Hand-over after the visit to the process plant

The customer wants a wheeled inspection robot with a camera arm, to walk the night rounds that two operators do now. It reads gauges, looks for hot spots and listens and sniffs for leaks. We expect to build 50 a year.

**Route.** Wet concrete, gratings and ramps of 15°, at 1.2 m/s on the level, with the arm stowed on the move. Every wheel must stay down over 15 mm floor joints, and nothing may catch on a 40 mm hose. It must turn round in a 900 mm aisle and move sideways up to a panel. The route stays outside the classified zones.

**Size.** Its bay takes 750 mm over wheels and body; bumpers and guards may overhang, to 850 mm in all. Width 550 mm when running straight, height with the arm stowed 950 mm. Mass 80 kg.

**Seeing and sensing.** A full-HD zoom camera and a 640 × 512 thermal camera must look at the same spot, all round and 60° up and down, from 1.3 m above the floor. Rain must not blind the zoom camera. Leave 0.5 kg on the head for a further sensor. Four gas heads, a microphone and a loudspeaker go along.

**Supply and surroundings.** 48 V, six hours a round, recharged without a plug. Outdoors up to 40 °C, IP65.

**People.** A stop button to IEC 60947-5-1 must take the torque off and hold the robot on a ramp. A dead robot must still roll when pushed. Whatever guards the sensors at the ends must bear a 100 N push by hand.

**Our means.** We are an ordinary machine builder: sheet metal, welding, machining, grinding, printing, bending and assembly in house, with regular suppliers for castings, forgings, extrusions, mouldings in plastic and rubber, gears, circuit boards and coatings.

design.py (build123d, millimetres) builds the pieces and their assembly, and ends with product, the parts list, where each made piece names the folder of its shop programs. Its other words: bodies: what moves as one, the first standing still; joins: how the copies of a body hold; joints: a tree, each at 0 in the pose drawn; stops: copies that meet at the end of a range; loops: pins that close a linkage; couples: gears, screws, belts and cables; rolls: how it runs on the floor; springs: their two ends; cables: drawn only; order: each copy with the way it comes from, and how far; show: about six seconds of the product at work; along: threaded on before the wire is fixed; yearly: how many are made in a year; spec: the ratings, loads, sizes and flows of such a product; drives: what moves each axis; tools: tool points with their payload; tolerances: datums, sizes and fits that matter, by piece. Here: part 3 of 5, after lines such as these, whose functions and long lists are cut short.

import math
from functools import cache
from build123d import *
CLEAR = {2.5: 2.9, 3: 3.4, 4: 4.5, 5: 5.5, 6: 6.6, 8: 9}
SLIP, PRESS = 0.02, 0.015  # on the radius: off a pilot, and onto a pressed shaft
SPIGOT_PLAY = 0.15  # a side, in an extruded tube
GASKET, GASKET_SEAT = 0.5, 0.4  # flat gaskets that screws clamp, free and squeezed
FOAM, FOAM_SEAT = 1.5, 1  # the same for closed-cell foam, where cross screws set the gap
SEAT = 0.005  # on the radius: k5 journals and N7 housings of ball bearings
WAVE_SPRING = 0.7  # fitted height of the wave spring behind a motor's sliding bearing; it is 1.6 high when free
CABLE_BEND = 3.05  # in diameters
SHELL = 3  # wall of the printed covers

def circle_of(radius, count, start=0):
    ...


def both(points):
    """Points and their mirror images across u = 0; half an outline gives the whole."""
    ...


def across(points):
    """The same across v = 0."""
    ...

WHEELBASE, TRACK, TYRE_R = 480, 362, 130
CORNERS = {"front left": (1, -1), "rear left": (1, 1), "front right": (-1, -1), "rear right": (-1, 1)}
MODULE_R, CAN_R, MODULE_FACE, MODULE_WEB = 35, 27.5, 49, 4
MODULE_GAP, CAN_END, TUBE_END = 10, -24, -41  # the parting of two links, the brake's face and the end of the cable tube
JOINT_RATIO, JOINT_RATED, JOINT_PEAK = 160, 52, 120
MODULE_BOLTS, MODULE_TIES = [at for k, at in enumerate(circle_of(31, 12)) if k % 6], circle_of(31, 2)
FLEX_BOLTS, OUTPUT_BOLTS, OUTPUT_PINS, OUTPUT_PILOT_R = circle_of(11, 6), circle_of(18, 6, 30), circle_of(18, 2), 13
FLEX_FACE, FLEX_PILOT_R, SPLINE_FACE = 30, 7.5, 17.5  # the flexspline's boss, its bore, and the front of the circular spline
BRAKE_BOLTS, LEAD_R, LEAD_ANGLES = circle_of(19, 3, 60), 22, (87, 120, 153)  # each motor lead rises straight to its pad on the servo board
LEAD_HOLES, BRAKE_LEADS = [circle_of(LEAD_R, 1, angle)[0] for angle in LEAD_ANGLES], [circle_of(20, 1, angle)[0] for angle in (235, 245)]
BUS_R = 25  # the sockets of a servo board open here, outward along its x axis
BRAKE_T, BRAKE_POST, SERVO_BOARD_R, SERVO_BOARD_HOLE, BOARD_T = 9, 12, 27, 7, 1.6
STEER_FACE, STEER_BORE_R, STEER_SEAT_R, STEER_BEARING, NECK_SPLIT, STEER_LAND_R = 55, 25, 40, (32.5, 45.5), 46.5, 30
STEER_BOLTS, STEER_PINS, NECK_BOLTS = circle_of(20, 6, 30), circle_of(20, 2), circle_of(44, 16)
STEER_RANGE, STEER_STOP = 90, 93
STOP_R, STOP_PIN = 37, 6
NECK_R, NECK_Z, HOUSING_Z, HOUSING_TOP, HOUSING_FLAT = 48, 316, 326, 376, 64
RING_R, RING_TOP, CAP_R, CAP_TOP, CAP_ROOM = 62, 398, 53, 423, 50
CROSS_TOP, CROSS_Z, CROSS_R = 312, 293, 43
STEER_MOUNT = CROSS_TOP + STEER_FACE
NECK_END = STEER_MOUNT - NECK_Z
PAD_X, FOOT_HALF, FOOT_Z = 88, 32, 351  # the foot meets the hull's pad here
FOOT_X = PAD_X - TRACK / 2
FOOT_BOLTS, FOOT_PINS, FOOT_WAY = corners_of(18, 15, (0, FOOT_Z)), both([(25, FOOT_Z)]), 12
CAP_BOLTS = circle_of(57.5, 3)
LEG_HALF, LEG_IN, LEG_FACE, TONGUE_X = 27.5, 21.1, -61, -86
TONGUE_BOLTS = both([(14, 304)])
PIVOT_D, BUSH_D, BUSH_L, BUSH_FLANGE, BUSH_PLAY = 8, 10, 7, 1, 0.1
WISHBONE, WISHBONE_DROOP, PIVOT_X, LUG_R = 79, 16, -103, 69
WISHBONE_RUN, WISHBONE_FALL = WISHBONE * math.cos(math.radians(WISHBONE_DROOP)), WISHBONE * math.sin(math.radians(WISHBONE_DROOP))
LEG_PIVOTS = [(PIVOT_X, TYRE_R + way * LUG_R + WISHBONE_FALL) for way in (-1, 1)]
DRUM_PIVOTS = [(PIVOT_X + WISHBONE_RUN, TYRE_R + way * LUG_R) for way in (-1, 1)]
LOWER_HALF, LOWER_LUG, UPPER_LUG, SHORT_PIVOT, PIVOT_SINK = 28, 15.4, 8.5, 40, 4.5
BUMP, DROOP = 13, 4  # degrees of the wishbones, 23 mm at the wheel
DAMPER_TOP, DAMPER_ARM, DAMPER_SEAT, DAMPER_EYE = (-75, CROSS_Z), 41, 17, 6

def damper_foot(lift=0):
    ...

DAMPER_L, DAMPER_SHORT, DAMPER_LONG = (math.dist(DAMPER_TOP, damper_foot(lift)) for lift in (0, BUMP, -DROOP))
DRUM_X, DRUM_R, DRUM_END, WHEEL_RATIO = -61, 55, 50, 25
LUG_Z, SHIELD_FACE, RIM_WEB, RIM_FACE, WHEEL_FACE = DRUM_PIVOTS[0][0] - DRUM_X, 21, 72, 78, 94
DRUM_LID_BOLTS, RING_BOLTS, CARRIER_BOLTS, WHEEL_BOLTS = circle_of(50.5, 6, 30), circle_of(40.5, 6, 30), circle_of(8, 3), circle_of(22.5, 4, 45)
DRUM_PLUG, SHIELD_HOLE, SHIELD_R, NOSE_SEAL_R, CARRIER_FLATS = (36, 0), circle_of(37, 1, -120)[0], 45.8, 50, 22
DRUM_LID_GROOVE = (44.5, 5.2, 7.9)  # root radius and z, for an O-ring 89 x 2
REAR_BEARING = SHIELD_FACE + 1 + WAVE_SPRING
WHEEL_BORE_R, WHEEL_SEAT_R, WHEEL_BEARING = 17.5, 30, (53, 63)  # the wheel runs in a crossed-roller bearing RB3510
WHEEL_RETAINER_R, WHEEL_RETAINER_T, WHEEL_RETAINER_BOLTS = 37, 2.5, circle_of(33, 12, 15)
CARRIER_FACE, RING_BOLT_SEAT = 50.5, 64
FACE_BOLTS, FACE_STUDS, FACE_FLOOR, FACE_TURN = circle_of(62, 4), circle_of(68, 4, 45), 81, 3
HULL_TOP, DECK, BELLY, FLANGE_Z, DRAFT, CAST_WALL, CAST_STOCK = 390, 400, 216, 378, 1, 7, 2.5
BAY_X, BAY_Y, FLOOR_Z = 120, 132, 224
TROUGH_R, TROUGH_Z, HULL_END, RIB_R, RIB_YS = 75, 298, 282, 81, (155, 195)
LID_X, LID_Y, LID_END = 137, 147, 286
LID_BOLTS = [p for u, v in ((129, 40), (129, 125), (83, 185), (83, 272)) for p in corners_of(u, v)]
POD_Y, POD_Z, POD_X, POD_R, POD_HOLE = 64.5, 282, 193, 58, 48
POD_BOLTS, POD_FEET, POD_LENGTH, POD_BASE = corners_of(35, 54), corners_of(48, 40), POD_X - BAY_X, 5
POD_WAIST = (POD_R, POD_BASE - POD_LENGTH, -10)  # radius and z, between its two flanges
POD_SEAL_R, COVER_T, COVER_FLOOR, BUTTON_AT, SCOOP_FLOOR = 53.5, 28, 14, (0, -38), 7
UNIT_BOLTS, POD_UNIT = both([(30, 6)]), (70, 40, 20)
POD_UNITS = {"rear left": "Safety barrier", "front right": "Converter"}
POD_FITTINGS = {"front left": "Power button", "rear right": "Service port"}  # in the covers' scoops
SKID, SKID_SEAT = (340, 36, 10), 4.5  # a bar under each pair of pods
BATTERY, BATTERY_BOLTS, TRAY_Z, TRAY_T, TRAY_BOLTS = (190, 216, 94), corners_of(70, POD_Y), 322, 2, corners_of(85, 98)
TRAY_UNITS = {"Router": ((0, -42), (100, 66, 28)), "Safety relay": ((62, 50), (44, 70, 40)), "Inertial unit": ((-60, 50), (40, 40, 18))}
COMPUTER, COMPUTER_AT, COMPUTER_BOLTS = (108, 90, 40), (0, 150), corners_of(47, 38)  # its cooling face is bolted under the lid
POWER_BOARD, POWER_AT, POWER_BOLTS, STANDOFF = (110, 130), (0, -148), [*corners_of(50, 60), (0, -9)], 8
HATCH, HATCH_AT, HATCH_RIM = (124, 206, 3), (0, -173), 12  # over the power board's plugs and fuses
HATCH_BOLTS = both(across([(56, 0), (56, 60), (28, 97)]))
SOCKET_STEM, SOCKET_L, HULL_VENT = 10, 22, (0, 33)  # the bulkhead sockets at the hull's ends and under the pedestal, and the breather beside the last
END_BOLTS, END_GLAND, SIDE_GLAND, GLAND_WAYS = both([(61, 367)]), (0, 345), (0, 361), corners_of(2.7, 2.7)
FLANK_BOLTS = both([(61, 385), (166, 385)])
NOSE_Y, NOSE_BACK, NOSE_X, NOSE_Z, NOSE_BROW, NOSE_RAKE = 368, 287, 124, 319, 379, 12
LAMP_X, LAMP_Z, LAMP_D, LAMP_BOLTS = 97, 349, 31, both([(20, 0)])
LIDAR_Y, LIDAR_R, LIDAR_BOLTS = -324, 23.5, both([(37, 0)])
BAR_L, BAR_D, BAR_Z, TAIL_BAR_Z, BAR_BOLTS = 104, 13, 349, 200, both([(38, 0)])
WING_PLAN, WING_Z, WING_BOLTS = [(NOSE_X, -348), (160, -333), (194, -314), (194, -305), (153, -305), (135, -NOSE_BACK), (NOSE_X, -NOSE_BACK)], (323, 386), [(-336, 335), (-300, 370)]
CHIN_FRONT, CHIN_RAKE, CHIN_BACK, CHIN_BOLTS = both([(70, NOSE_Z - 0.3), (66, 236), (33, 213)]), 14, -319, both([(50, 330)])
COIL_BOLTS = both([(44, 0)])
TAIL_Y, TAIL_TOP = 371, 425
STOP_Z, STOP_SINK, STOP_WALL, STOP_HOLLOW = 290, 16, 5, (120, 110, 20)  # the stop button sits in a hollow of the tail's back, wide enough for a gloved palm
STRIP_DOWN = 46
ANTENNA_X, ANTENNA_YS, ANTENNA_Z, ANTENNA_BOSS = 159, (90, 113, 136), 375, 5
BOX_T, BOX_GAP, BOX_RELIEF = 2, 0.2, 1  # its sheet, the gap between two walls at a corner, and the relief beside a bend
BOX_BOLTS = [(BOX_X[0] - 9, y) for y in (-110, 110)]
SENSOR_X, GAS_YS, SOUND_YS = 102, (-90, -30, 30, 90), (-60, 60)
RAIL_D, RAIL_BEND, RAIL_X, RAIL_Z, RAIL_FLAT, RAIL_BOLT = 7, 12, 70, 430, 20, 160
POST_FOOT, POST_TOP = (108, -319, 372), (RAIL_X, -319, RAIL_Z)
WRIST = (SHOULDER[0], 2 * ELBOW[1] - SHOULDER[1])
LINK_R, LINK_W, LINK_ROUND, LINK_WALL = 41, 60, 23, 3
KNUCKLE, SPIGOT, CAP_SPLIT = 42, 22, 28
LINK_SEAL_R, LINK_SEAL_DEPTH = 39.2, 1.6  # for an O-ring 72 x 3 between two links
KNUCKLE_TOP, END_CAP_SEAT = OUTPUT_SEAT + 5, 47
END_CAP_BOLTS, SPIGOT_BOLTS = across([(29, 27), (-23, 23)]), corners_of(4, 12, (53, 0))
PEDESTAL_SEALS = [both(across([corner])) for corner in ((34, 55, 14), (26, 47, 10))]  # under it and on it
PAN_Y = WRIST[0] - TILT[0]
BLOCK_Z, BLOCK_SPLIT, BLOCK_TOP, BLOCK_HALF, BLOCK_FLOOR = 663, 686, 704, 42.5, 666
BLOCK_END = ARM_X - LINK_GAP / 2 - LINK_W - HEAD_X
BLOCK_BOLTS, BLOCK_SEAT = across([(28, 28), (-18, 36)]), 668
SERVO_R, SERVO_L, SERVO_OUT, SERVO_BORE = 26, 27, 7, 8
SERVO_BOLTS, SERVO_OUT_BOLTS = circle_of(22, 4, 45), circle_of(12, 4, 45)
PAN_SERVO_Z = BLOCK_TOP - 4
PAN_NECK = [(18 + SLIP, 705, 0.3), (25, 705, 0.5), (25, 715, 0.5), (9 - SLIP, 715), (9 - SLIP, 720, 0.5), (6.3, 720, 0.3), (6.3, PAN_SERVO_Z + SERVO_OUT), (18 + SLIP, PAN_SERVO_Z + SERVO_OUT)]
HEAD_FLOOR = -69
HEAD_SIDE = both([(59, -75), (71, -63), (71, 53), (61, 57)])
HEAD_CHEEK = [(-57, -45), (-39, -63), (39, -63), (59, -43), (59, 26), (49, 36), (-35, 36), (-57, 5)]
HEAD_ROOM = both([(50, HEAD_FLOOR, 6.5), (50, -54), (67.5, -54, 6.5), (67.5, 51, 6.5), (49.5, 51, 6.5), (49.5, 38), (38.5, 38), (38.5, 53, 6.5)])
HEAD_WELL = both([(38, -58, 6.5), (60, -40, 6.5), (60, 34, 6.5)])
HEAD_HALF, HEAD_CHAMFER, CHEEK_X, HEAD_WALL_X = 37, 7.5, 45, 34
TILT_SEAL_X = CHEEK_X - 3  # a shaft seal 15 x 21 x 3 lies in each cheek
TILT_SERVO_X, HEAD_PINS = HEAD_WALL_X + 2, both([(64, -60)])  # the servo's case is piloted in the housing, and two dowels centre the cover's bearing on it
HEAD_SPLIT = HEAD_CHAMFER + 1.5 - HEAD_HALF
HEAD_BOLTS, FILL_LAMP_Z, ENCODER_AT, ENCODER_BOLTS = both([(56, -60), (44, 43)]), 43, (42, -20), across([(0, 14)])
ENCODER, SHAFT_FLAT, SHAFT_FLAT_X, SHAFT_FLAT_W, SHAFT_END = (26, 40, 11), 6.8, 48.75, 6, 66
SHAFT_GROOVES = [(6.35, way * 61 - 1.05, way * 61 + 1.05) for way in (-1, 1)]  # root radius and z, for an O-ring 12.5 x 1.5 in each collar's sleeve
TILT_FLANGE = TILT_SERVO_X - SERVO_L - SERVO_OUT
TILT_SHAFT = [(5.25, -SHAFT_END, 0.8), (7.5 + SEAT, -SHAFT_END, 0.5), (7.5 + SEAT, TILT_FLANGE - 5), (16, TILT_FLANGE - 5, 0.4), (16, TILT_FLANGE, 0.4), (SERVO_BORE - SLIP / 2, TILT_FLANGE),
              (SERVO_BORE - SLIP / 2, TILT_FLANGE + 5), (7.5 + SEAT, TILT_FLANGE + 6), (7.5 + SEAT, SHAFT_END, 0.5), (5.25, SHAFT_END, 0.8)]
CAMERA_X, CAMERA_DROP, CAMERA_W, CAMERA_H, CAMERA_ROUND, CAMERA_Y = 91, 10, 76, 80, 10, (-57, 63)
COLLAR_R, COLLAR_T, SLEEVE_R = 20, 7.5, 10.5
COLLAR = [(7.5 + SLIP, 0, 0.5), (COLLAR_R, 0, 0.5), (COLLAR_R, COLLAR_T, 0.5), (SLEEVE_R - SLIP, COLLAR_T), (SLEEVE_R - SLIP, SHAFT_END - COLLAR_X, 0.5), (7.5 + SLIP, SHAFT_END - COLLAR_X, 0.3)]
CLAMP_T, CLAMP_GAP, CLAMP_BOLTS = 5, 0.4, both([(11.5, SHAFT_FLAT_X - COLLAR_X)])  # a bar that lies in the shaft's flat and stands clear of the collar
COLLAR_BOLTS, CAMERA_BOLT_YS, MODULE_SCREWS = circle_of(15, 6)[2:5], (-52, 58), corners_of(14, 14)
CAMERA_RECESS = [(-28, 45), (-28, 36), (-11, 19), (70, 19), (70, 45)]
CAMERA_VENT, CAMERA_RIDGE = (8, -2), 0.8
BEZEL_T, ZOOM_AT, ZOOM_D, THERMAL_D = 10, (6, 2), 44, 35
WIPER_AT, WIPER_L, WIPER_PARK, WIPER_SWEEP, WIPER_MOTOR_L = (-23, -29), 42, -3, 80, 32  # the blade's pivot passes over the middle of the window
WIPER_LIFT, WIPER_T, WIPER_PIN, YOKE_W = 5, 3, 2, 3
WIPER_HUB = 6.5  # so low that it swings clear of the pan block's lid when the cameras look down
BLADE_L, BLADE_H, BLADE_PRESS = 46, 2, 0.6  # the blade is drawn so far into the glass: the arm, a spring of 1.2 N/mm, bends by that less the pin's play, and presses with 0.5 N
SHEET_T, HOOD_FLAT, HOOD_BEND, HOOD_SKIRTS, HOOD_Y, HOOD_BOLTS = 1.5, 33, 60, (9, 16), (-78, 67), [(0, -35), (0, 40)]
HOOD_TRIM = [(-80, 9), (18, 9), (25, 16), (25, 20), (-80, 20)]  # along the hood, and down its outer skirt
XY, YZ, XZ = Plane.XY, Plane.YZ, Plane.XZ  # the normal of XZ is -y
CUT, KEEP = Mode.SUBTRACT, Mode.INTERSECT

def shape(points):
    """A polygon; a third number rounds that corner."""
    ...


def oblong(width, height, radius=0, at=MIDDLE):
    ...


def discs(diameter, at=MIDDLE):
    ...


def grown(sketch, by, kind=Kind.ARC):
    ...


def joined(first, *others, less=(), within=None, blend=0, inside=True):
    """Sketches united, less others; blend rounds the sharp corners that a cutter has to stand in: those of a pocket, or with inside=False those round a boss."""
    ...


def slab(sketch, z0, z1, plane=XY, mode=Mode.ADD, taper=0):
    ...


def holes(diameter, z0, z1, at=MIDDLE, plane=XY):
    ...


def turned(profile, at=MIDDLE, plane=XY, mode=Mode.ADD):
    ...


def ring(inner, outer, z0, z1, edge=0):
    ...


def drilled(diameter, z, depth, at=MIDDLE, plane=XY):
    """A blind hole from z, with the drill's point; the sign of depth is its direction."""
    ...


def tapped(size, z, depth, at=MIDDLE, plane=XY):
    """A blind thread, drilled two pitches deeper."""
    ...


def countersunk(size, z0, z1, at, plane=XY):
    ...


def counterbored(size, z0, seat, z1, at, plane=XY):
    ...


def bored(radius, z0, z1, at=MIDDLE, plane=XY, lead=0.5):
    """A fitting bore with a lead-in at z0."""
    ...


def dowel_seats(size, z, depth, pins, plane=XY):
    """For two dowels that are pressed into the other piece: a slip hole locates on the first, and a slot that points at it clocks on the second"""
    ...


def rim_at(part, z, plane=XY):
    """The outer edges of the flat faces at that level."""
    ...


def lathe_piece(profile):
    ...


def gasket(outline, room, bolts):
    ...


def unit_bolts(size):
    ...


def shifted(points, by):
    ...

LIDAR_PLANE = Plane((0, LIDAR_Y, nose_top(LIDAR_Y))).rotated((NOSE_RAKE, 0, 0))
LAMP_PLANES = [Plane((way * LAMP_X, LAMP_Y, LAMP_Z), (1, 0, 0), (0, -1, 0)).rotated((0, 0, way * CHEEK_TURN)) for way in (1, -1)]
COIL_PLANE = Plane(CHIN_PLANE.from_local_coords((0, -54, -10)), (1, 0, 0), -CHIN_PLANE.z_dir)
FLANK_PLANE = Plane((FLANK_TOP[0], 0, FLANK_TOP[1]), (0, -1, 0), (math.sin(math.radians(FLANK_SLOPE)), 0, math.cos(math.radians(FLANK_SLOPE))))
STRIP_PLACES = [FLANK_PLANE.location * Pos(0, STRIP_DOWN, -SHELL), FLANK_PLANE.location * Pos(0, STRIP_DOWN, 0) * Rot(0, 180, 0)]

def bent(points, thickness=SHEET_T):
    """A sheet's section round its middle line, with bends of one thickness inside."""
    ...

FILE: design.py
# ======== Head
def block_plan():
    return shape(across([(BLOCK_END, BLOCK_HALF, LINK_ROUND), (BLOCK_HALF, BLOCK_HALF, 25)]))


def block_room():
    return joined(discs(70), neck_plan(LINK_WALL), oblong(50, 54, 0, [(-30, 0)]))


def neck_plan(less):
    return oblong(LINK_W - 2 * less, 2 * (LINK_R - less), LINK_ROUND - less, [(BLOCK_END + LINK_W / 2, 0)])


def make_pan_block():
    """About the pan axis."""
    foot = WRIST[1] + KNUCKLE
    with BuildPart() as block:
        slab(block_plan(), BLOCK_Z, BLOCK_SPLIT)
        slab(neck_plan(0), foot, BLOCK_Z)
        slab(neck_plan(LINK_WALL), foot, BLOCK_SPLIT, mode=CUT)
        slab(block_room(), BLOCK_FLOOR, BLOCK_SPLIT, mode=CUT)
        counterbored(3, BLOCK_Z, BLOCK_SEAT, BLOCK_SPLIT, BLOCK_BOLTS)
        countersunk(3, BLOCK_END, BLOCK_END + LINK_WALL, [(v, WRIST[1] + u) for u, v in SPIGOT_BOLTS], YZ)
    return block.part


def make_pan_lid():
    with BuildPart() as lid:
        slab(block_plan(), BLOCK_SPLIT + GASKET_SEAT, BLOCK_TOP)
        chamfer(rim_at(lid, BLOCK_TOP), 1.5)
        slab(block_room(), BLOCK_SPLIT, PAN_SERVO_Z, mode=CUT)
        holes(37, PAN_SERVO_Z, BLOCK_TOP)
        countersunk(3, BLOCK_TOP, PAN_SERVO_Z, SERVO_BOLTS)
        tapped(3, BLOCK_SPLIT, 9, BLOCK_BOLTS)
    return lid.part


def make_pan_gasket():
    return gasket(block_plan(), block_room(), BLOCK_BOLTS)


def make_head_servo():
    with BuildPart() as case:
        turned(ring(SERVO_BORE, SERVO_R, -SERVO_L, 0, 0.5))
        holes(3, 0, -8, SERVO_BOLTS)
        holes(3, -SERVO_L, 8 - SERVO_L, SERVO_BOLTS)
    return case.part


def make_head_servo_output():
    with BuildPart() as output:
        turned(ring(SERVO_BORE, 18, 0.1, SERVO_OUT, 0.3))
        holes(3, 0.1, SERVO_OUT, SERVO_OUT_BOLTS)
    return output.part


def make_pan_neck():
    with BuildPart() as neck:
        turned(PAN_NECK)
        holes(CLEAR[3], 705, 715, SERVO_OUT_BOLTS)
    return neck.part


def head_cheek(part, way):
    """The chamfered side of the centre housing, with its raised plate and the seat of a shaft seal."""
    chamfer(rim_at(part, way * HEAD_HALF, YZ), HEAD_CHAMFER)
    slab(HEAD_CHEEK, way * HEAD_HALF, way * CHEEK_X, YZ)
    chamfer(rim_at(part, way * CHEEK_X, YZ), 2)
    bored(10.5, way * CHEEK_X, way * TILT_SEAL_X, plane=YZ, lead=0.3)


def make_head_housing():
    top = HEAD_SIDE[3][1]
    with BuildPart() as housing:
        slab(HEAD_SIDE, HEAD_SPLIT + GASKET_SEAT, HEAD_HALF, YZ)
        head_cheek(housing, 1)
        slab(HEAD_ROOM, HEAD_SPLIT, HEAD_WALL_X - 7, YZ, CUT)
        slab(HEAD_WELL, HEAD_SPLIT, HEAD_WALL_X, YZ, CUT)
        bored(SERVO_R + SLIP / 2, HEAD_WALL_X, TILT_SERVO_X, plane=YZ)
        holes(18, TILT_SERVO_X, TILT_SEAL_X, plane=YZ)
        drilled(4, HEAD_SPLIT, 7, HEAD_PINS, YZ)
        tapped(3, HEAD_SPLIT, 8, HEAD_BOLTS, YZ)
        countersunk(3, CHEEK_X, HEAD_WALL_X, SERVO_BOLTS, YZ)
        tapped(3, HEAD_WALL_X, 6, shifted(ENCODER_BOLTS, ENCODER_AT), YZ)
        holes(18, HEAD_SIDE[0][1], HEAD_FLOOR, [(0, PAN_Y)])
        holes(CLEAR[3], HEAD_SIDE[0][1], HEAD_FLOOR, shifted(SERVO_OUT_BOLTS, (0, PAN_Y)))
        holes(32, top, top - 4, [(0, PAN_Y)])  # the driver reaches the neck's screws through it
        slab(oblong(28, 14, 7, [(0, FILL_LAMP_Z)]), HEAD_SIDE[1][0], HEAD_SIDE[1][0] - 9, XZ, CUT)
        slab(oblong(2, 22, 1, [(0, HEAD_SIDE[1][1] - 3)]), HEAD_SIDE[1][0], HEAD_SIDE[1][0] - 2, XZ, CUT)  # the zero mark of the pan axis
        slab(oblong(12, 2, 1, [(HEAD_HALF + 2, PAN_Y)]), HEAD_SIDE[0][1], HEAD_SIDE[0][1] + 9, mode=CUT)  # and its quarter mark
    return housing.part


def make_head_cover():
    with BuildPart() as cover:
        slab(HEAD_SIDE, HEAD_SPLIT, -HEAD_HALF, YZ)
        head_cheek(cover, -1)
        slab(HEAD_WELL, HEAD_SPLIT, -HEAD_WALL_X, YZ, CUT)
        bored(12 - SEAT, -HEAD_WALL_X, -TILT_SEAL_X, plane=YZ)
        dowel_seats(4, HEAD_SPLIT, -5, HEAD_PINS, YZ)
        counterbored(3, -CHEEK_X, -HEAD_WALL_X, HEAD_SPLIT, HEAD_BOLTS, YZ)
    return cover.part


def make_head_gasket():
    return gasket(shape(HEAD_SIDE), joined(shape(HEAD_ROOM), discs(4.2, HEAD_PINS)), HEAD_BOLTS)


def make_tilt_shaft():
    """x points up."""
    with BuildPart() as shaft:
        turned(TILT_SHAFT)
        holes(CLEAR[3], TILT_FLANGE - 5, TILT_FLANGE, SERVO_OUT_BOLTS)
        slab(oblong(7, 26, 3.5, [(0, -21)]), 0, 8, YZ, CUT)  # the cameras' cables go in here
        slab(oblong(20, SHAFT_FLAT_W, 0, across([(0, SHAFT_FLAT_X)])), SHAFT_FLAT, 8, YZ, CUT)  # for the collars' clamps
        for root, z0, z1 in SHAFT_GROOVES:
            turned(ring(root, 8, z0, z1), mode=CUT)
    return shaft.part


def make_camera_collar():
    """x points up, z toward the camera."""
    with BuildPart() as hub:
        turned(COLLAR)
        countersunk(3, 0, COLLAR_T, COLLAR_BOLTS)
        slab(oblong(COLLAR_R, 2 * COLLAR_R, 0, [(SHAFT_FLAT - CLAMP_GAP + COLLAR_R / 2, 0)]), 0, CLAMP_BOLTS[0][1] + SHAFT_FLAT_W / 2, mode=CUT)
        tapped(3, SHAFT_FLAT - CLAMP_GAP, -7.5, CLAMP_BOLTS, YZ)
    return hub.part


def make_collar_clamp():
    """In the collar's frame. It keys the camera to the shaft, round it and along it, and draws the collar's bore tight"""
    middle, half = CLAMP_BOLTS[0][1], SHAFT_FLAT_W / 2 - 0.05
    with BuildPart() as clamp:
        slab(oblong(32, 2 * half, 1, [(0, middle)]), SHAFT_FLAT, SHAFT_FLAT + CLAMP_T, YZ)
        holes(CLEAR[3], SHAFT_FLAT, SHAFT_FLAT + CLAMP_T, CLAMP_BOLTS, YZ)
    return clamp.part


def camera_section(less=0):
    return oblong(CAMERA_W - 2 * less - 2 * bool(less), CAMERA_H - 2 * less, CAMERA_ROUND - less + bool(less) * 1.5)


def camera_ridge(way):
    """The shallow crease along the outer side."""
    return across([(way * (CAMERA_W / 2 + CAMERA_RIDGE), 0), (way * CAMERA_W / 2, CAMERA_RECESS[2][1])])


def camera_tube(way):
    with BuildPart(mode=Mode.PRIVATE) as tube:
        slab(joined(camera_section(), shape(camera_ridge(way)), less=[camera_section(3)]), -CAMERA_Y[0], -CAMERA_Y[1], XZ)
    return tube.part


def make_camera_housing(way=1):
    """The left one; way = -1 gives its mirror image."""
    inner = -way * CAMERA_W / 2
    with BuildPart() as housing:
        add(camera_tube(way))
        for up in (-1, 1):
            slab([(y, up * z, 3.5) for y, z in CAMERA_RECESS], -inner, -inner - way * 1.2, YZ, CUT)
            countersunk(3, up * CAMERA_H / 2, up * (CAMERA_H / 2 - 3), [(0, y) for y in CAMERA_BOLT_YS])
        bored(SLEEVE_R, inner, inner + way * 4, [(0, CAMERA_DROP)], YZ)
        holes(3, inner, inner + way * 4, [(v, CAMERA_DROP + u) for u, v in COLLAR_BOLTS], YZ)
        holes(3, CAMERA_H / 2, CAMERA_H / 2 - 3, HOOD_BOLTS)
        holes(12, -CAMERA_H / 2, 3 - CAMERA_H / 2, [(way * CAMERA_VENT[0], CAMERA_VENT[1])])
    return housing.part


def camera_end(thickness):
    """A plate over its gasket, with the spigot that goes into the housing."""
    slab(camera_section(), FOAM_SEAT, thickness)
    slab(grown(camera_section(3), -SPIGOT_PLAY), FOAM_SEAT, -10)
    for up in (-1, 1):
        tapped(3, up * (CAMERA_H / 2 - 3 - SPIGOT_PLAY), -up * 6, [(0, -5)], XZ)


def make_bezel(window, at=(0, 0), wiper=False):
    with BuildPart() as bezel:
        camera_end(BEZEL_T)
        chamfer(rim_at(bezel, BEZEL_T), 1.5)
        holes(window + 4.1, -10, BEZEL_T - 1, [at])
        holes(window, 0, BEZEL_T, [at])
        if wiper:
            slab(oblong(12.2, 10.2, 1.6, [WIPER_AT]), -10, 2, mode=CUT)
            holes(4.7, 2, 3.3, [WIPER_AT])  # for an O-ring 3 x 1
            holes(3.2, 0, BEZEL_T, [WIPER_AT])
    return bezel.part


def make_camera_back():
    with BuildPart() as back:
        camera_end(4)
        chamfer(rim_at(back, 4), 1.5)
        slab(oblong(65, 55, 6.5), -10, 0, mode=CUT)
        countersunk(3, 4, 0, MODULE_SCREWS)
    return back.part


def make_camera_gasket():
    with BuildPart() as sheet:
        slab(joined(camera_section(), less=[camera_section(3)]), 0, FOAM)
    return sheet.part


def make_camera_module(width, length, lens, at=(0, 0)):
    """From its back at z = 0 toward the window."""
    with BuildPart() as module:
        slab(oblong(width, min(width, 48), 3, [at]), 0, length)
        turned([(0, length), (lens / 2 - 2, length), (lens / 2 - 2, 100), (lens / 2, 100), (lens / 2, 122, 1), (0, 122)], [at])
        holes(3, 0, 7, MODULE_SCREWS)
    return module.part


def hood_section(way):
    t, slope = SHEET_T / 2, math.radians(HOOD_BEND)
    ends = [(side * (HOOD_FLAT + SHEET_T + length * math.cos(slope)), t - length * math.sin(slope)) for side, length in zip((-way, way), HOOD_SKIRTS)]
    return bent([ends[0], (-way * (HOOD_FLAT + SHEET_T), t), (way * (HOOD_FLAT + SHEET_T), t), ends[1]])


def make_hood(way=1):
    slope = math.radians(HOOD_BEND)
    skirt = Plane((way * (HOOD_FLAT + SHEET_T), 0, SHEET_T / 2), (0, 1, 0), (way * math.sin(slope), 0, math.cos(slope)))
    with BuildPart() as hood:
        slab(hood_section(way), -HOOD_Y[0], -HOOD_Y[1], XZ)
        slab([(u, -way * v) for u, v in HOOD_TRIM], -2, 2, skirt, CUT)
        holes(CLEAR[3], 0, SHEET_T, HOOD_BOLTS)
    return hood.part


def make_window(aperture):
    return lathe_piece([(0, 0), (aperture / 2 + 2, 0), (aperture / 2 + 2, 5), (aperture / 2 - 0.05, 5), (aperture / 2 - 0.05, 6), (0, 6)])


def make_fill_lamp():
    with BuildPart() as lamp:
        slab(oblong(27.9, 13.9, 7), -8, 0)
    return lamp.part


def make_wiper_motor():
    with BuildPart() as motor:
        slab(oblong(12, 10, 1.6), -WIPER_MOTOR_L, 0)
    return motor.part


def make_wiper_spindle():
    with BuildPart() as spindle:
        turned(ring(0, 1.5, 0.1, 13))
        slab(oblong(4, 2, 0, [(0, 2)]), 8.3, 13, mode=CUT)
    return spindle.part


WIPER_PIVOT = (WIPER_L, WIPER_LIFT + WIPER_T / 2)


def make_wiper_arm():
    """It points along y, and ends in a fork for the yoke."""
    with BuildPart() as arm:
        turned([(0, 0.3), (5.5, 0.3), (5.5, WIPER_HUB, 1.6), (0, WIPER_HUB)])
        slab([(0, WIPER_LIFT), (WIPER_L, WIPER_LIFT), (WIPER_L, WIPER_LIFT + WIPER_T), (5.5, WIPER_LIFT + WIPER_T), (0, WIPER_HUB)], -2.5, 2.5, YZ)
        slab(joined(discs(5, [WIPER_PIVOT]), oblong(6, WIPER_T, 0, shifted([WIPER_PIVOT], (-3, 0)))), -4, 4, YZ)
        slab(oblong(YOKE_W + 0.6, 7, 0, [(0, WIPER_L)]), 0, 10, mode=CUT)
        holes(WIPER_PIN + 0.1, -4, 4, [WIPER_PIVOT], YZ)
        slab(joined(discs(3.1), less=[oblong(4, 2, 0, [(0, 2.05)])]), 0, 5.2, mode=CUT)
    return arm.part


def make_wiper_yoke():
    """In the arm's frame. It rocks about its middle, so the whole blade lies on the glass."""
    under = BLADE_H - BLADE_PRESS
    with BuildPart() as yoke:
        bar = shape(shifted(both([(BLADE_L / 2, under), (BLADE_L / 2, under + 1.8), (2.3, under + 2.8), (2.3, WIPER_PIVOT[1])]), (WIPER_L, 0)))
        slab(joined(bar, discs(4.6, [WIPER_PIVOT])), -YOKE_W / 2, YOKE_W / 2, YZ)
        holes(WIPER_PIN + 0.4, -YOKE_W / 2, YOKE_W / 2, [WIPER_PIVOT], YZ)
    return yoke.part


def make_wiper_blade():
    with BuildPart() as blade:
        slab(oblong(2, BLADE_L), 0, BLADE_H)
    return blade.part


# ======== Where each copy goes, and in which order
PLACES, BODIES, JOINS, ORDER, JOINTS, COUPLES, LOOPS, SPRINGS, STOPS, DRIVES, CABLES = {}, {"frame": []}, [], [], [], [], [], [], [], [], []
SCREWS = {}  # name: (kind, size, length)
UP, DOWN, FLIP = (0, 0, 1), (0, 0, -1), Rot(180, 0, 0)


def point(frame, *local):
    return [round(v, 3) for v in (frame * Pos(*local)).position]


def heading(frame, local):
    return [round(v, 5) for v in ((frame * Pos(*local)).position - frame.position).normalized()]


def frame_at(origin, x, z):
    return Plane(origin, x, z).location


def latest(name):
    return f"{name}-{len(PLACES[name])}"


def sealed(copy, *others):
    JOINS.extend([copy, latest(other), "glue"] for other in others)


class Bench:
    """A group that is built aside; directions are given in its own frame."""

    def __init__(self, name, frame, body):
        self.name, self.frame, self.body, self.steps = name, frame, body, []

    def copy(self, name, place, body):
        PLACES.setdefault(name, []).append(self.frame * place)
        BODIES.setdefault(body or self.body, []).append(f"{name}-{len(PLACES[name])}")
        return BODIES[body or self.body][-1]

    def step(self, copies, way, travel):
        """way: where they come from, or a list of moves from their place outward."""
        moves = {"path": [[v * Vector(move).length for v in heading(self.frame, move)] for move in way]} if isinstance(way[0], tuple) else {"from": heading(self.frame, way), "travel": travel}
        self.steps.append({"put": copies, **(moves if self.steps else {})})
        return copies

    def put(self, name, place=Location(), way=UP, travel=120, body=None, join=None):
        copy, = self.step([self.copy(name, place, body)], way, travel)
        if join:
            JOINS.append([copy, *join])
        return copy

    def unit(self, parts, way=UP, travel=120):
        """The parts (name, place, body) of one bought unit."""
        return self.step([self.copy(*part) for part in parts], way, travel)

    def screws(self, kind, size, length, z, spots, way=1, plane=Location(), body=None, wall=None):
        """Screws that bear on the level z of `plane`, with their heads toward `way`; wall: the sealed piece that they pass through."""
        name = f"{kind} screw {'ST' if kind == 'Tapping' else 'M'}{size}x{length}"
        SCREWS[name] = kind, size, length
        copies = [self.copy(name, plane * Pos(*spot, z) * (FLIP if way < 0 else Location()), body) for spot in spots]
        for copy in copies if wall else ():
            sealed(copy, wall)
        return self.step(copies, heading(plane, (0, 0, way)), length + 15)

    def several(self, name, places, way=UP, travel=30, body=None, pressed_in=None):
        copies = self.step([self.copy(name, place, body) for place in places], way, travel)
        JOINS.extend([copy, pressed_in, "press"] for copy in copies if pressed_in)

    def bearing(self, number, z, housing, turning, way=UP, place=Location(), body=None):
        """housing: the piece that its outer ring is pressed into, or None where it slides."""
        outer, inner = self.unit([(f"Bearing {number} outer", place * Pos(0, 0, z), body), (f"Bearing {number} inner", place * Pos(0, 0, z), turning)], way)
        JOINS.extend([[outer, housing, "press"]] if housing else [])
        return inner

    def aside(self, name, place=Location(), body=None):
        return Bench(f"{self.name} {name}".strip(), self.frame * place, body or self.body)

    def take(self, group, way=UP, travel=150):
        ORDER.append({"group": group.name, "steps": group.steps})
        self.step(["@" + group.name], way, travel)


def hinge(name, on, frame, axis=UP, moves=None, **more):
    JOINTS.append({"name": name, "type": "hinge", "on": on, "moves": moves or name, "at": point(frame, 0, 0, 0), "axis": heading(frame, axis), **more})


def cable(diameter, *runs, finish="black rubber"):
    """runs: (body, frame, corners). The cable follows the corners, and rounds each at over three diameters."""
    corners = [(body, Vector(point(frame, *p))) for body, frame, points in runs for p in points]
    ways = [(b[1] - a[1]).normalized() for a, b in zip(corners, corners[1:])]
    through, radius = [(*corners[0], ways[0])], CABLE_BEND * diameter
    for (body, corner), before, after in zip(corners[1:], ways, ways[1:]):
        angle = math.radians(before.get_angle(after))
        inward, steps = (after - before * after.dot(before)).normalized() if angle > 0.01 else after, math.ceil(angle / 0.8)
        start = corner - before * radius * math.tan(angle / 2)
        for turn in (angle * k / max(steps, 1) for k in range(steps + 1)):
            through.append((body, start + (before * math.sin(turn) + inward * (1 - math.cos(turn))) * radius, before * math.cos(turn) + inward * math.sin(turn)))
    through.append((*corners[-1], ways[-1]))
    through = [p for p, later in zip(through, through[1:]) if (p[1] - later[1]).length > 0.5] + through[-1:]
    CABLES.append({"d": diameter, "finish": finish, "through": [[body, [round(v, 2) for v in at], [round(v, 4) for v in way]] for body, at, way in through]})


def motor_end(bench, kind, z, shaft, rotor):
    """Brake, encoder ring and servo board on the back of a motor."""
    end = Pos(0, 0, z) * FLIP
    _, disc = bench.unit([(kind + " brake", end, None), (kind + " brake rotor", end, rotor)], DOWN)
    JOINS.append([disc, shaft, "glue"])
    bench.put("Motor encoder ring", end, DOWN, body=rotor, join=(shaft, "glue"))
    bench.put("Servo board", end * Pos(0, 0, BRAKE_POST), DOWN)
    bench.screws("Cap", 2.5, 20, BRAKE_POST + BOARD_T, BRAKE_BOLTS, plane=end)
    for spot in BRAKE_LEADS:
        cable(1.2, (bench.body, bench.frame * end, upright(spot, BRAKE_T, BRAKE_POST)), finish="red plastic")
    return bench.frame * end


def joint_motor(bench, name):
    """Motor, wave generator, brake and board. The rear bearing, which the brake shuts in, locates the shaft both ways; the front one slides in its plate against a wave spring."""
    rotor = name + " rotor"
    can = bench.put("Motor can")
    rear = bench.bearing(6803, CAN_END, can, rotor, DOWN)
    stator = bench.put("Joint stator", join=(can, "glue"))
    spindle = bench.aside("rotor", body=rotor)
    shaft = spindle.put("Rotor shaft")
    magnets = spindle.put("Joint rotor", join=(shaft, "glue"))
    front = spindle.bearing(6803, 2, None, rotor, body=bench.body)
    bench.take(spindle)
    plate = bench.aside("plate")
    plate.put("Motor plate")
    plate.put("Bearing spring", Pos(0, 0, 7), DOWN, 20)
    bench.take(plate)
    bench.put("Wave generator", body=rotor, join=(shaft, "glue"))
    JOINS.extend([[rear, shaft, "press"], [front, shaft, "press"]])
    end = motor_end(bench, "Joint", CAN_END, shaft, rotor)
    DRIVES.append({"joint": name, "by": [stator, magnets], "rated": JOINT_RATED, "peak": JOINT_PEAK, "speed": 90 if "steer" in name else 30, "brake": True})
    for spot in LEAD_HOLES:
        cable(1.4, (bench.body, end, upright(spot, -8, BRAKE_POST)), finish="orange plastic")
    return end


def flex_output(gear, hub, out, moves):
    """The flexspline on its hub's pilot, and the cable tube through both."""
    gear.put("Flexspline", out, DOWN, body=moves)
    gear.screws("Cap", 5, 12, 26, FLEX_BOLTS, -1, out, moves)
    gear.put("Cable tube", way=DOWN, body=moves, join=(hub, "glue"))


def joint_axis(bench, name, moves, way, **hinge_words):
    """The wave generator goes in last, when both splines are seated; then the output's ring goes on the tube."""
    motor = bench.aside("motor")
    end = joint_motor(motor, name)
    bench.take(motor, DOWN)
    bench.put("Output encoder ring", Pos(0, 0, TUBE_END), DOWN, 30, moves, (latest("Cable tube"), "glue"))
    hinge(name, bench.body, bench.frame * Pos(0, 0, 35), (0, 0, way), moves, **hinge_words)
    hinge(name + " rotor", bench.body, bench.frame, (0, 0, way))
    COUPLES.append({"follows": name + " rotor", "drive": name, "ratio": -JOINT_RATIO, "between": [latest("Wave generator"), latest("Flexspline")], "unit": True})
    return end


def joint_module(host, name, place, moves, turn=0, way=1, **hinge_words):
    """Builds a joint module aside, and bolts it into its housing; turn clocks the output to the next link."""
    bench, out = host.aside(name + " module", place), Rot(0, 0, turn)
    bench.put("Gear housing")
    _, roller = bench.unit([("Crossed roller outer", Location(), None), ("Crossed roller inner", Location(), moves)])
    retainer = bench.put("Bearing retainer")
    bench.put("Output seal", Pos(0, 0, 43), join=(retainer, "press"))
    hub = bench.put("Output hub", out, body=moves, join=(roller, "press"))
    bench.several("Dowel 5x10", [out * Pos(*at, MODULE_FACE - 6) for at in OUTPUT_PINS], body=moves, pressed_in=hub)
    flex_output(bench, hub, out, moves)
    bench.put("Circular spline", way=DOWN)
    end = joint_axis(bench, name, moves, way, **hinge_words)
    bench.screws("Flush", 3, 45, 47, MODULE_TIES)
    host.take(bench, heading(place, UP))
    host.screws("Cap", 3, 50, -MODULE_WEB, MODULE_BOLTS, -1, place)
    return end


def steering_joint(host, name, leg):
    """The output goes into the housing from below, circular spline and motor from above."""
    bench = host.aside("steering", Pos(0, 0, STEER_MOUNT) * Rot(0, 180, 0))
    bench.put("Steering housing", bench.frame.inverse() * host.frame)
    gear = bench.aside("output", body=leg)
    hub = gear.put("Steering hub")
    gear.several("Dowel 5x10", [Pos(*at, STEER_FACE - 6) for at in STEER_PINS], pressed_in=hub)
    _, roller = gear.unit([("Steering bearing outer", Location(), host.body), ("Steering bearing inner", Location(), None)], DOWN)
    JOINS.append([roller, hub, "press"])
    gear.put("Bearing clamp", Pos(0, 0, FLEX_FACE), DOWN)
    flex_output(gear, hub, Location(), leg)
    gear.put("Cable seal", Pos(0, 0, STEER_FACE - 3), travel=20, join=(hub, "press"))
    bench.take(gear)
    neck = bench.aside("neck")
    ring_ = neck.put("Neck ring")
    neck.put("Steering seal", Pos(0, 0, NECK_END - 4), travel=20, join=(ring_, "press"))
    bench.take(neck)
    sealed(ring_, "Steering housing")
    bench.screws("Flush", 3, 12, NECK_END, NECK_BOLTS)
    bench.put("Circular spline", way=DOWN)
    end = joint_axis(bench, name, leg, -1, range=[-STEER_RANGE, STEER_RANGE])
    bench.screws("Cap", 3, 25, 0, MODULE_BOLTS, -1)
    host.take(bench)
    return end


def wheel_drive(bench, wheel):
    """In the drum's frame."""
    rotor, clock = wheel + " rotor", Rot(0, 0, FACE_TURN)
    drum = bench.put("Hub drum")
    for x, half in ((-LUG_R, LOWER_LUG), (LUG_R, UPPER_LUG)):
        for way in (-1, 1):
            bench.put("Pivot bush", frame_at((x, way * half, LUG_Z), (1, 0, 0), (0, way, 0)), (0, way, 0), 20, join=(drum, "press"))
    front = bench.bearing(6803, 34, drum, rotor, DOWN)
    stator = bench.put("Wheel stator", way=DOWN, join=(drum, "glue"))
    spindle = bench.aside("rotor", body=rotor)
    shaft = spindle.put("Wheel shaft")
    cup = spindle.put("Rotor cup", way=DOWN, join=(shaft, "press"))
    magnets = spindle.put("Wheel rotor", way=DOWN, join=(cup, "glue"))
    sun = spindle.put("Sun pinion", join=(shaft, "press"))
    rear = spindle.bearing(6803, REAR_BEARING, None, rotor, DOWN, body=bench.body)  # it slides in the shield against a wave spring
    bench.take(spindle, DOWN)
    back = bench.aside("shield")
    back.put("End shield", join=(drum, "press"))
    back.put("Bearing spring", Pos(0, 0, REAR_BEARING - WAVE_SPRING), travel=20)
    back.put("Grommet", Pos(*SHIELD_HOLE), DOWN, 20)
    JOINS.extend([[rear, shaft, "press"], [front, shaft, "press"]])
    bench.take(back, DOWN)
    motor_end(bench, "Wheel", SHIELD_FACE, shaft, rotor)
    lid = bench.aside("lid")
    lid.put("Drum lid")
    lid.put("Drum seal", Pos(0, 0, sum(DRUM_LID_GROOVE[1:]) / 2), travel=20)
    lid.put("Drum plug", Pos(*DRUM_PLUG) * FLIP, DOWN, 20)
    bench.take(lid, DOWN)
    bench.screws("Flush", 3, 10, 0, DRUM_LID_BOLTS, -1)
    bench.put("Ring gear")
    bench.put("Nose seal", Pos(0, 0, DRUM_END - 0.5), travel=20)
    nose = bench.aside("nose")
    housing = nose.put("Drum nose")
    _, roller = nose.unit([("Wheel bearing outer", Location(), None), ("Wheel bearing inner", Location(), wheel)], DOWN)
    nose.put("Wheel bearing retainer", way=DOWN)
    nose.screws("Flush", 3, 8, WHEEL_BEARING[0] - WHEEL_RETAINER_T, WHEEL_RETAINER_BOLTS, -1)
    nose.put("Hub seal", Pos(0, 0, 65.5), join=(housing, "press"))
    nose.put("Wheel hub", clock, body=wheel, join=(roller, "press"))
    nose.put("Bearing spacer", Pos(0, 0, CARRIER_FACE), DOWN, body=wheel)
    carrier = nose.put("Planet carrier", clock, DOWN, body=wheel)
    nose.screws("Cap", 5, 16, 66, CARRIER_BOLTS, plane=clock, body=wheel, wall="Wheel hub")
    bench.take(nose)
    bench.screws("Cap", 4, 30, RING_BOLT_SEAT, RING_BOLTS, wall="Drum nose")
    COUPLES.append({"follows": rotor, "drive": wheel, "ratio": WHEEL_RATIO, "between": [sun, carrier], "unit": True})
    DRIVES.append({"joint": wheel, "by": [stator, magnets], "rated": 14, "peak": 36, "speed": 660, "brake": True})
    lying = SHIELD_FACE - BRAKE_POST - BOARD_T - 0.7
    for spread, angle in zip((4, 0, -4), LEAD_ANGLES):
        hole, bend, pad = (circle_of(radius, 1, -turn)[0] for radius, turn in ((math.hypot(*SHIELD_HOLE), LEAD_ANGLES[1] - spread), (30, angle), (LEAD_R, angle)))
        cable(1.4, (bench.body, bench.frame, [*upright(hole, 15, lying), (*bend, lying), (*pad, lying)]), finish="orange plastic")
    for diameter, y, z in [(1.6, y, lying - 0.1) for y in (-3.5, 3.5)] + [(0.8, y, SHIELD_FACE - BRAKE_POST + 0.4) for y in (-1.5, -0.5, 0.5, 1.5)]:
        cable(diameter, (bench.body, bench.frame, [(DRUM_PLUG[0], y, 4), (DRUM_PLUG[0] - 4, y, z), (BUS_R, y, z)]))


def pivot(bench, at, length, body):
    """The nut tightens on the screw's shoulder, so it can't pinch the fork."""
    place = frame_at((at[0], length / 2, at[1]), (1, 0, 0), (0, 1, 0))
    bench.put(f"Shoulder screw 8x{length}", place, (0, 1, 0), length + 20, body)
    bench.put("Lock nut M6", place * Pos(0, 0, -length) * FLIP, (0, -1, 0), 25, body)

def corner(main, name, side, end):
    """Steering housing, leg, wishbones, damper, drum and wheel."""
    frame = Pos(side * TRACK / 2, end * WHEELBASE / 2) * Rot(0, 0, 90 - 90 * side)
    bench = main.aside(name, frame)
    leg, lower, upper, drum, barrel, rod, wheel = (f"{name} {word}" for word in ("leg", "lower wishbone", "upper wishbone", "drum", "damper", "damper rod", "wheel"))
    board = steering_joint(bench, name + " steer", leg)
    bench.put("Cap gasket", Pos(0, 0, HOUSING_TOP))
    bench.put("Steering cap")
    bench.screws("Cap", 3, 30, RING_TOP - 1, CAP_BOLTS)
    top = bench.aside("cross arm", body=leg)
    top.put("Stop pin", Pos(STOP_R, 0, CROSS_TOP - 16.5), join=(top.put("Cross arm"), "press"))
    bench.take(top, DOWN)
    bench.screws("Cap", 5, 25, CROSS_Z + 5.5, STEER_BOLTS, -1, body=leg)
    post = bench.aside("leg", body=leg)
    channel = post.put("Leg")
    for way in (-1, 1):
        post.put("Pivot bush", frame_at((PIVOT_X, way * LOWER_LUG, LEG_PIVOTS[0][1]), (1, 0, 0), (0, way, 0)), (0, way, 0), 20, join=(channel, "press"))
    bench.take(post, (-1, 0, 0), 60)
    bench.screws("Cap", 6, 16, TONGUE_X - 4, TONGUE_BOLTS, -1, YZ.location, leg)
    foot = damper_foot()
    axis = (DAMPER_TOP[0] - foot[0], 0, DAMPER_TOP[1] - foot[1])
    strut = frame_at((foot[0], 0, foot[1]), (axis[2], 0, -axis[0]), axis)
    body_copy, rod_copy, spring = bench.unit([("Damper body", strut, barrel), ("Damper rod", strut, rod), ("Damper spring", strut * Pos(0, 0, DAMPER_SEAT), barrel)], (-axis[0], 0, -axis[2]), 300)
    pivot(bench, DAMPER_TOP, round(2 * LEG_HALF), leg)
    along = (WISHBONE_RUN, 0, -WISHBONE_FALL)
    bones = [Pos(x, 0, z) * Rot(0, WISHBONE_DROOP, 0) for x, z in LEG_PIVOTS]
    arm = bench.aside("upper wishbone", bones[1], upper)
    bone, half = arm.put("Upper wishbone"), LEG_IN - BUSH_FLANGE - BUSH_PLAY
    for way in (-1, 1):
        arm.put("Pivot bush", frame_at((0, way * half, 0), (1, 0, 0), (0, way, 0)), (0, way, 0), 20, join=(bone, "press"))
    bench.take(arm, along)
    pivot(bench, LEG_PIVOTS[1], round(2 * LEG_HALF), leg)
    pivot(bench, foot, SHORT_PIVOT, upper)
    axle = frame_at((DRUM_X, 0, TYRE_R), UP, (1, 0, 0))
    drive = bench.aside("drive", axle, drum)
    wheel_drive(drive, wheel)
    bench.take(drive, (1, 0, 0))
    pivot(bench, DRUM_PIVOTS[1], SHORT_PIVOT, upper)
    bench.put("Lower wishbone", bones[0], DOWN, body=lower)
    for at in (LEG_PIVOTS[0], DRUM_PIVOTS[0]):
        bench.put(f"Shoulder screw 8x{SHORT_PIVOT}", frame_at((at[0], LOWER_HALF - PIVOT_SINK, at[1]), (1, 0, 0), (0, 1, 0)), (0, 1, 0), 100, lower)
    clock = axle * Rot(0, 0, FACE_TURN)
    tyred = bench.aside("wheel", clock, wheel)
    rim = tyred.put("Rim")
    tyre = tyred.put("Tyre", Pos(0, 0, -DRUM_X), join=(rim, "glue"))
    bench.take(tyred, (1, 0, 0))
    bench.screws("Flush", 6, 12, RIM_FACE, WHEEL_BOLTS, plane=clock, body=wheel, wall="Wheel hub")
    bench.put("Wheel face", clock, (1, 0, 0), body=wheel)
    bench.screws("Button", 4, 8, FACE_FLOOR, FACE_BOLTS, plane=clock, body=wheel)
    pad = YZ.offset(FOOT_X).location
    main.several("Dowel 6x16", [frame * pad * Pos(*pin, -8) for pin in FOOT_PINS], (side, 0, 0), pressed_in=latest("Hull"))
    bench.put("Foot seal", pad * Pos(0, FOOT_Z, 0.6), (-1, 0, 0), 20)
    main.take(bench, (side, 0, 0), 200)
    main.several("Sealing washer M8", [frame * pad * Pos(*at, -17) for at in FOOT_BOLTS], (-side, 0, 0))
    main.screws("Cap", 8, 30, -17, FOOT_BOLTS, -1, frame * pad)

    def pin_at(at):
        return frame * Pos(at[0], 0, at[1])

    lift = (0, -1, 0)
    hinge(upper, leg, pin_at(LEG_PIVOTS[1]), lift, range=[-DROOP, BUMP])
    hinge(lower, leg, pin_at(LEG_PIVOTS[0]), lift)
    hinge(drum, upper, pin_at(DRUM_PIVOTS[1]), lift)
    hinge(barrel, leg, pin_at(DAMPER_TOP), lift)
    JOINTS.append({"name": rod, "type": "slide", "on": barrel, "moves": rod, "at": point(frame * strut, 0, 0, 45), "axis": heading(frame, axis), "range": [DAMPER_L - DAMPER_LONG, DAMPER_L - DAMPER_SHORT]})
    roll = (0, 0, side)
    hinge(wheel, drum, drive.frame * Pos(0, 0, 58), roll)
    hinge(wheel + " rotor", drum, drive.frame * Pos(0, 0, 30), roll)
    LOOPS.extend({"between": pair, "at": point(pin_at(at), 0, 0, 0), "axis": heading(frame, lift)} for pair, at in (([lower, drum], DRUM_PIVOTS[0]), ([rod, upper], foot)))
    SPRINGS.append({"copy": spring, "from": [rod, point(frame * strut, 0, 0, DAMPER_SEAT)], "to": [barrel, point(frame * strut, 0, 0, DAMPER_L - DAMPER_SEAT)]})
    STOPS.extend({"joint": upper, "at": angle, "between": [rod_copy, body_copy]} for angle in (-DROOP, BUMP))
    corner_cables(name, frame, board, leg, drum)
    return [wheel, tyre]


def hull_inside(main):
    main.put("Battery", Pos(0, 0, FLOOR_Z), travel=200)
    for y in (-POD_Y, POD_Y):
        sealed(main.put("Skid", Pos(0, y, BELLY), DOWN, 60), "Hull")
    main.several("Sealing washer M6", [Pos(*at, BELLY - SKID_SEAT - 1) for at in BATTERY_BOLTS], DOWN)
    main.screws("Button", 6, 25, BELLY - SKID_SEAT - 1, BATTERY_BOLTS, -1)
    tray = main.aside("tray", Pos(0, 0, TRAY_Z))
    plate = tray.put("Tray")
    tray.several("Stand-off M3x10", [Pos(*at) for at in shifted(POWER_BOLTS, POWER_AT)], DOWN, pressed_in=plate)  # self-clinching: the sheet flows into their grooves
    tray.put("Power board", Pos(*POWER_AT, TRAY_T + STANDOFF))
    tray.screws("Cap", 3, 10, TRAY_T + STANDOFF + BOARD_T, shifted(POWER_BOLTS, POWER_AT))
    for name, (at, size) in TRAY_UNITS.items():
        tray.put(name, Pos(*at, TRAY_T))
        tray.screws("Button", 3, 8, 0, shifted(unit_bolts(size), at), -1)
    main.take(tray, travel=120)
    main.screws("Button", 4, 10, TRAY_Z + TRAY_T, TRAY_BOLTS)


def pod_place(side, end):
    return frame_at((side * POD_X, end * POD_Y, POD_Z), (0, side, 0), (side, 0, 0))


def side_pods(main):
    for name, (side, end) in CORNERS.items():
        pod = main.aside(name + " pod", pod_place(side, end))
        pod.put("Pod")
        pod.put("Pod seal", Pos(0, 0, 0.6 - POD_LENGTH), DOWN, 20)
        pod.put("Pod seal", Pos(0, 0, -0.6), UP, 20)
        main.take(pod, (side, 0, 0))
        main.screws("Cap", 4, 12, POD_WAIST[1], POD_FEET, plane=pod.frame, wall="Hull")


def side_covers(main):
    """Each is plugged to its lead, which reaches out of the pod."""
    for name, (side, end) in CORNERS.items():
        cover = main.aside(name + " cover", pod_place(side, end))
        if name in POD_UNITS:
            cover.put("Side cover")
            cover.put(POD_UNITS[name], Pos(0, 0, COVER_FLOOR) * Rot(0, 180, 0) * Pos(0, UNIT_BOLTS[0][1]), DOWN)
            cover.screws("Cap", 3, 25, COVER_FLOOR - POD_UNIT[2], UNIT_BOLTS, -1)
        else:
            cover.put("Button cover")
            cover.put(POD_FITTINGS[name], Pos(*BUTTON_AT, SCOOP_FLOOR))
        main.take(cover, (side, 0, 0))
        main.screws("Cap", 5, 100, COVER_T - 11, POD_BOLTS, plane=cover.frame, wall="Hull")


def prow_wings(bench):
    for way, name in ((1, "Wing"), (-1, "Other wing")):
        bench.put(name, way=(way, 0, 0))
        bench.screws("Tapping", 2.9, 9.5, way * (NOSE_X - SHELL), WING_BOLTS, -way, YZ.location)


def prow_bumper(bench, front, z):
    seat = XZ.offset(front - 3).location * Pos(0, z)
    bench.put("Bumper", seat, (0, -1, 0))
    bench.screws("Button", 4, 10, -4, BAR_BOLTS, -1, seat)


def covers(main):
    nose = main.aside("nose")
    nose.put("Nose")
    prow_bumper(nose, NOSE_Y, BAR_Z)
    for plane in LAMP_PLANES:
        nose.put("Headlamp", plane.location, [tuple(plane.z_dir * -12), (0, 100, 0)])
        nose.screws("Tapping", 2.9, 9.5, -12.5, LAMP_BOLTS, -1, plane.location)
    prow_wings(nose)
    nose.unit([("Lidar", LIDAR_PLANE.location, None), ("Lidar dome", LIDAR_PLANE.location, None)], tuple(-LIDAR_PLANE.z_dir))
    nose.screws("Tapping", 2.9, 9.5, -12.5, LIDAR_BOLTS, -1, LIDAR_PLANE.location)
    chin = nose.aside("chin")
    chin.put("Chin")
    chin.put("Charging coil", COIL_PLANE.location, tuple(COIL_PLANE.z_dir))
    chin.screws("Tapping", 2.9, 9.5, 2.5, COIL_BOLTS, plane=COIL_PLANE.location)
    nose.take(chin, DOWN)
    nose.screws("Tapping", 2.9, 9.5, NOSE_Y - 14, CHIN_BOLTS, -1, XZ.location)
    main.take(nose, (0, -1, 0))
    tail = main.aside("tail", Rot(0, 0, 180))
    tail.put("Tail")
    prow_wings(tail)
    prow_bumper(tail, TAIL_Y, TAIL_BAR_Z)
    seat = XZ.offset(TAIL_Y - STOP_SINK).location * Pos(0, STOP_Z)
    tail.put("Stop button", seat, (0, -1, 0))
    tail.put("Stop button nut", seat * Pos(0, 0, -STOP_WALL - 5), (0, 1, 0), 45)
    main.take(tail, (0, 1, 0))
    for turn, end_cover, name, way in ((Location(), "Nose", "Left flank", 1), (Rot(0, 0, 180), "Tail", "Right flank", -1)):
        main.screws("Cap", 5, 20, HULL_END + 10, END_BOLTS, plane=turn * XZ.location, wall="Hull")
        flank = main.aside(name.lower(), turn)
        shell = flank.put(name)
        for place, end in zip(STRIP_PLACES, (1, -1)):
            strip = flank.put("Light strip", place, tuple(FLANK_PLANE.z_dir), 30, join=(shell, "glue"))
            flank.put("LED tape", FLANK_PLANE.location * Pos(end * 88, STRIP_DOWN + 3.5, -SHELL) * FLIP, (-1, 0, 0), 100, join=(strip, "glue"))
        for y in ANTENNA_YS:
            flank.put("Antenna base", Pos(ANTENNA_X, way * y, ANTENNA_Z), travel=60)
            flank.put("Antenna nut", Pos(ANTENNA_X, way * y, ANTENNA_Z - ANTENNA_BOSS) * FLIP, DOWN, travel=40)
        main.take(flank, (way, 0, 0))
        main.screws("Cap", 4, 16, LID_X + 9, FLANK_BOLTS[::3], plane=turn * YZ.location)
        main.screws("Cap", 4, 16, PAD_X + 9, FLANK_BOLTS[1:3], plane=turn * YZ.location)
        rail = main.aside(end_cover.lower() + " rail", turn)
        hoop = rail.put("Guard rail")
        for x in (1, -1):
            post = rail.put("Rail post", Pos(x * POST_FOOT[0], *POST_FOOT[1:]) * Rot(0, 0, 90 - 90 * x), (x, 0, -1), 30, join=(hoop, "weld"))  # TIG
            JOINS.append([post, latest(end_cover), "glue"])  # epoxy in its socket: rail and cover come off together
        main.take(rail)
        main.screws("Button", 4, 8, DECK + 0.4 * RAIL_D, both([(RAIL_X, -RAIL_BOLT)]), plane=turn)


def deck(main):
    """The lid goes on with all that it carries; its leads are plugged in through the open hatch."""
    lid = main.aside("lid")
    lid.put("Lid")
    lid.put("Lid seal", Pos(0, 0, HULL_TOP), DOWN, 20)
    under = Pos(*COMPUTER_AT, HULL_TOP) * FLIP
    lid.put("Computer", under, DOWN)  # on thermal paste
    lid.screws("Cap", 3, 45, COMPUTER[2], COMPUTER_BOLTS, plane=under)
    lid.put("Hull socket", Pos(0, 0, DECK), travel=40)
    lid.put("Breather plug", Pos(*HULL_VENT, DECK), travel=30)
    for name, x, ys in (("Gas sensor", SENSOR_X, GAS_YS), ("Loudspeaker", -SENSOR_X, SOUND_YS[:1]), ("Microphone", -SENSOR_X, SOUND_YS[1:])):
        for y in ys:
            lid.put(name, Pos(x, y, DECK), travel=60)
    main.take(lid)
    main.screws("Cap", 5, 16, DECK - 5.2, LID_BOLTS)
    hatch = Pos(*HATCH_AT, DECK)
    main.put("Hatch gasket", hatch, travel=80)
    main.put("Hatch", hatch * Pos(0, 0, GASKET_SEAT), travel=80)
    main.screws("Button", 3, 10, GASKET_SEAT + HATCH[2], HATCH_BOLTS, plane=hatch)
    for turn in (Location(), Rot(0, 0, 180)):
        main.put("Deck box", turn)
        main.screws("Button", 4, 8, DECK + BOX_T, BOX_BOLTS, plane=turn)


def end_cap(bench, place, knuckle, tube, body=None):
    sealed(bench.put("End cap", place, heading(place, UP), 60, body), knuckle, tube)
    bench.screws("Cap", 3, 10, END_CAP_SEAT, END_CAP_BOLTS, plane=place, body=body, wall="End cap")


def hang_on(main, bench, tube):
    """Bolts a link by its output knuckle to the joint module before it."""
    bench.put("Link seal", Pos(0, 0, LINK_SEAL_DEPTH - 1.5), DOWN, 20)
    main.take(bench, heading(bench.frame, UP), 100)
    main.screws("Cap", 4, 12, KNUCKLE_TOP, OUTPUT_BOLTS, plane=bench.frame, body=bench.body)
    end_cap(main, bench.frame, "Output knuckle", tube, bench.body)
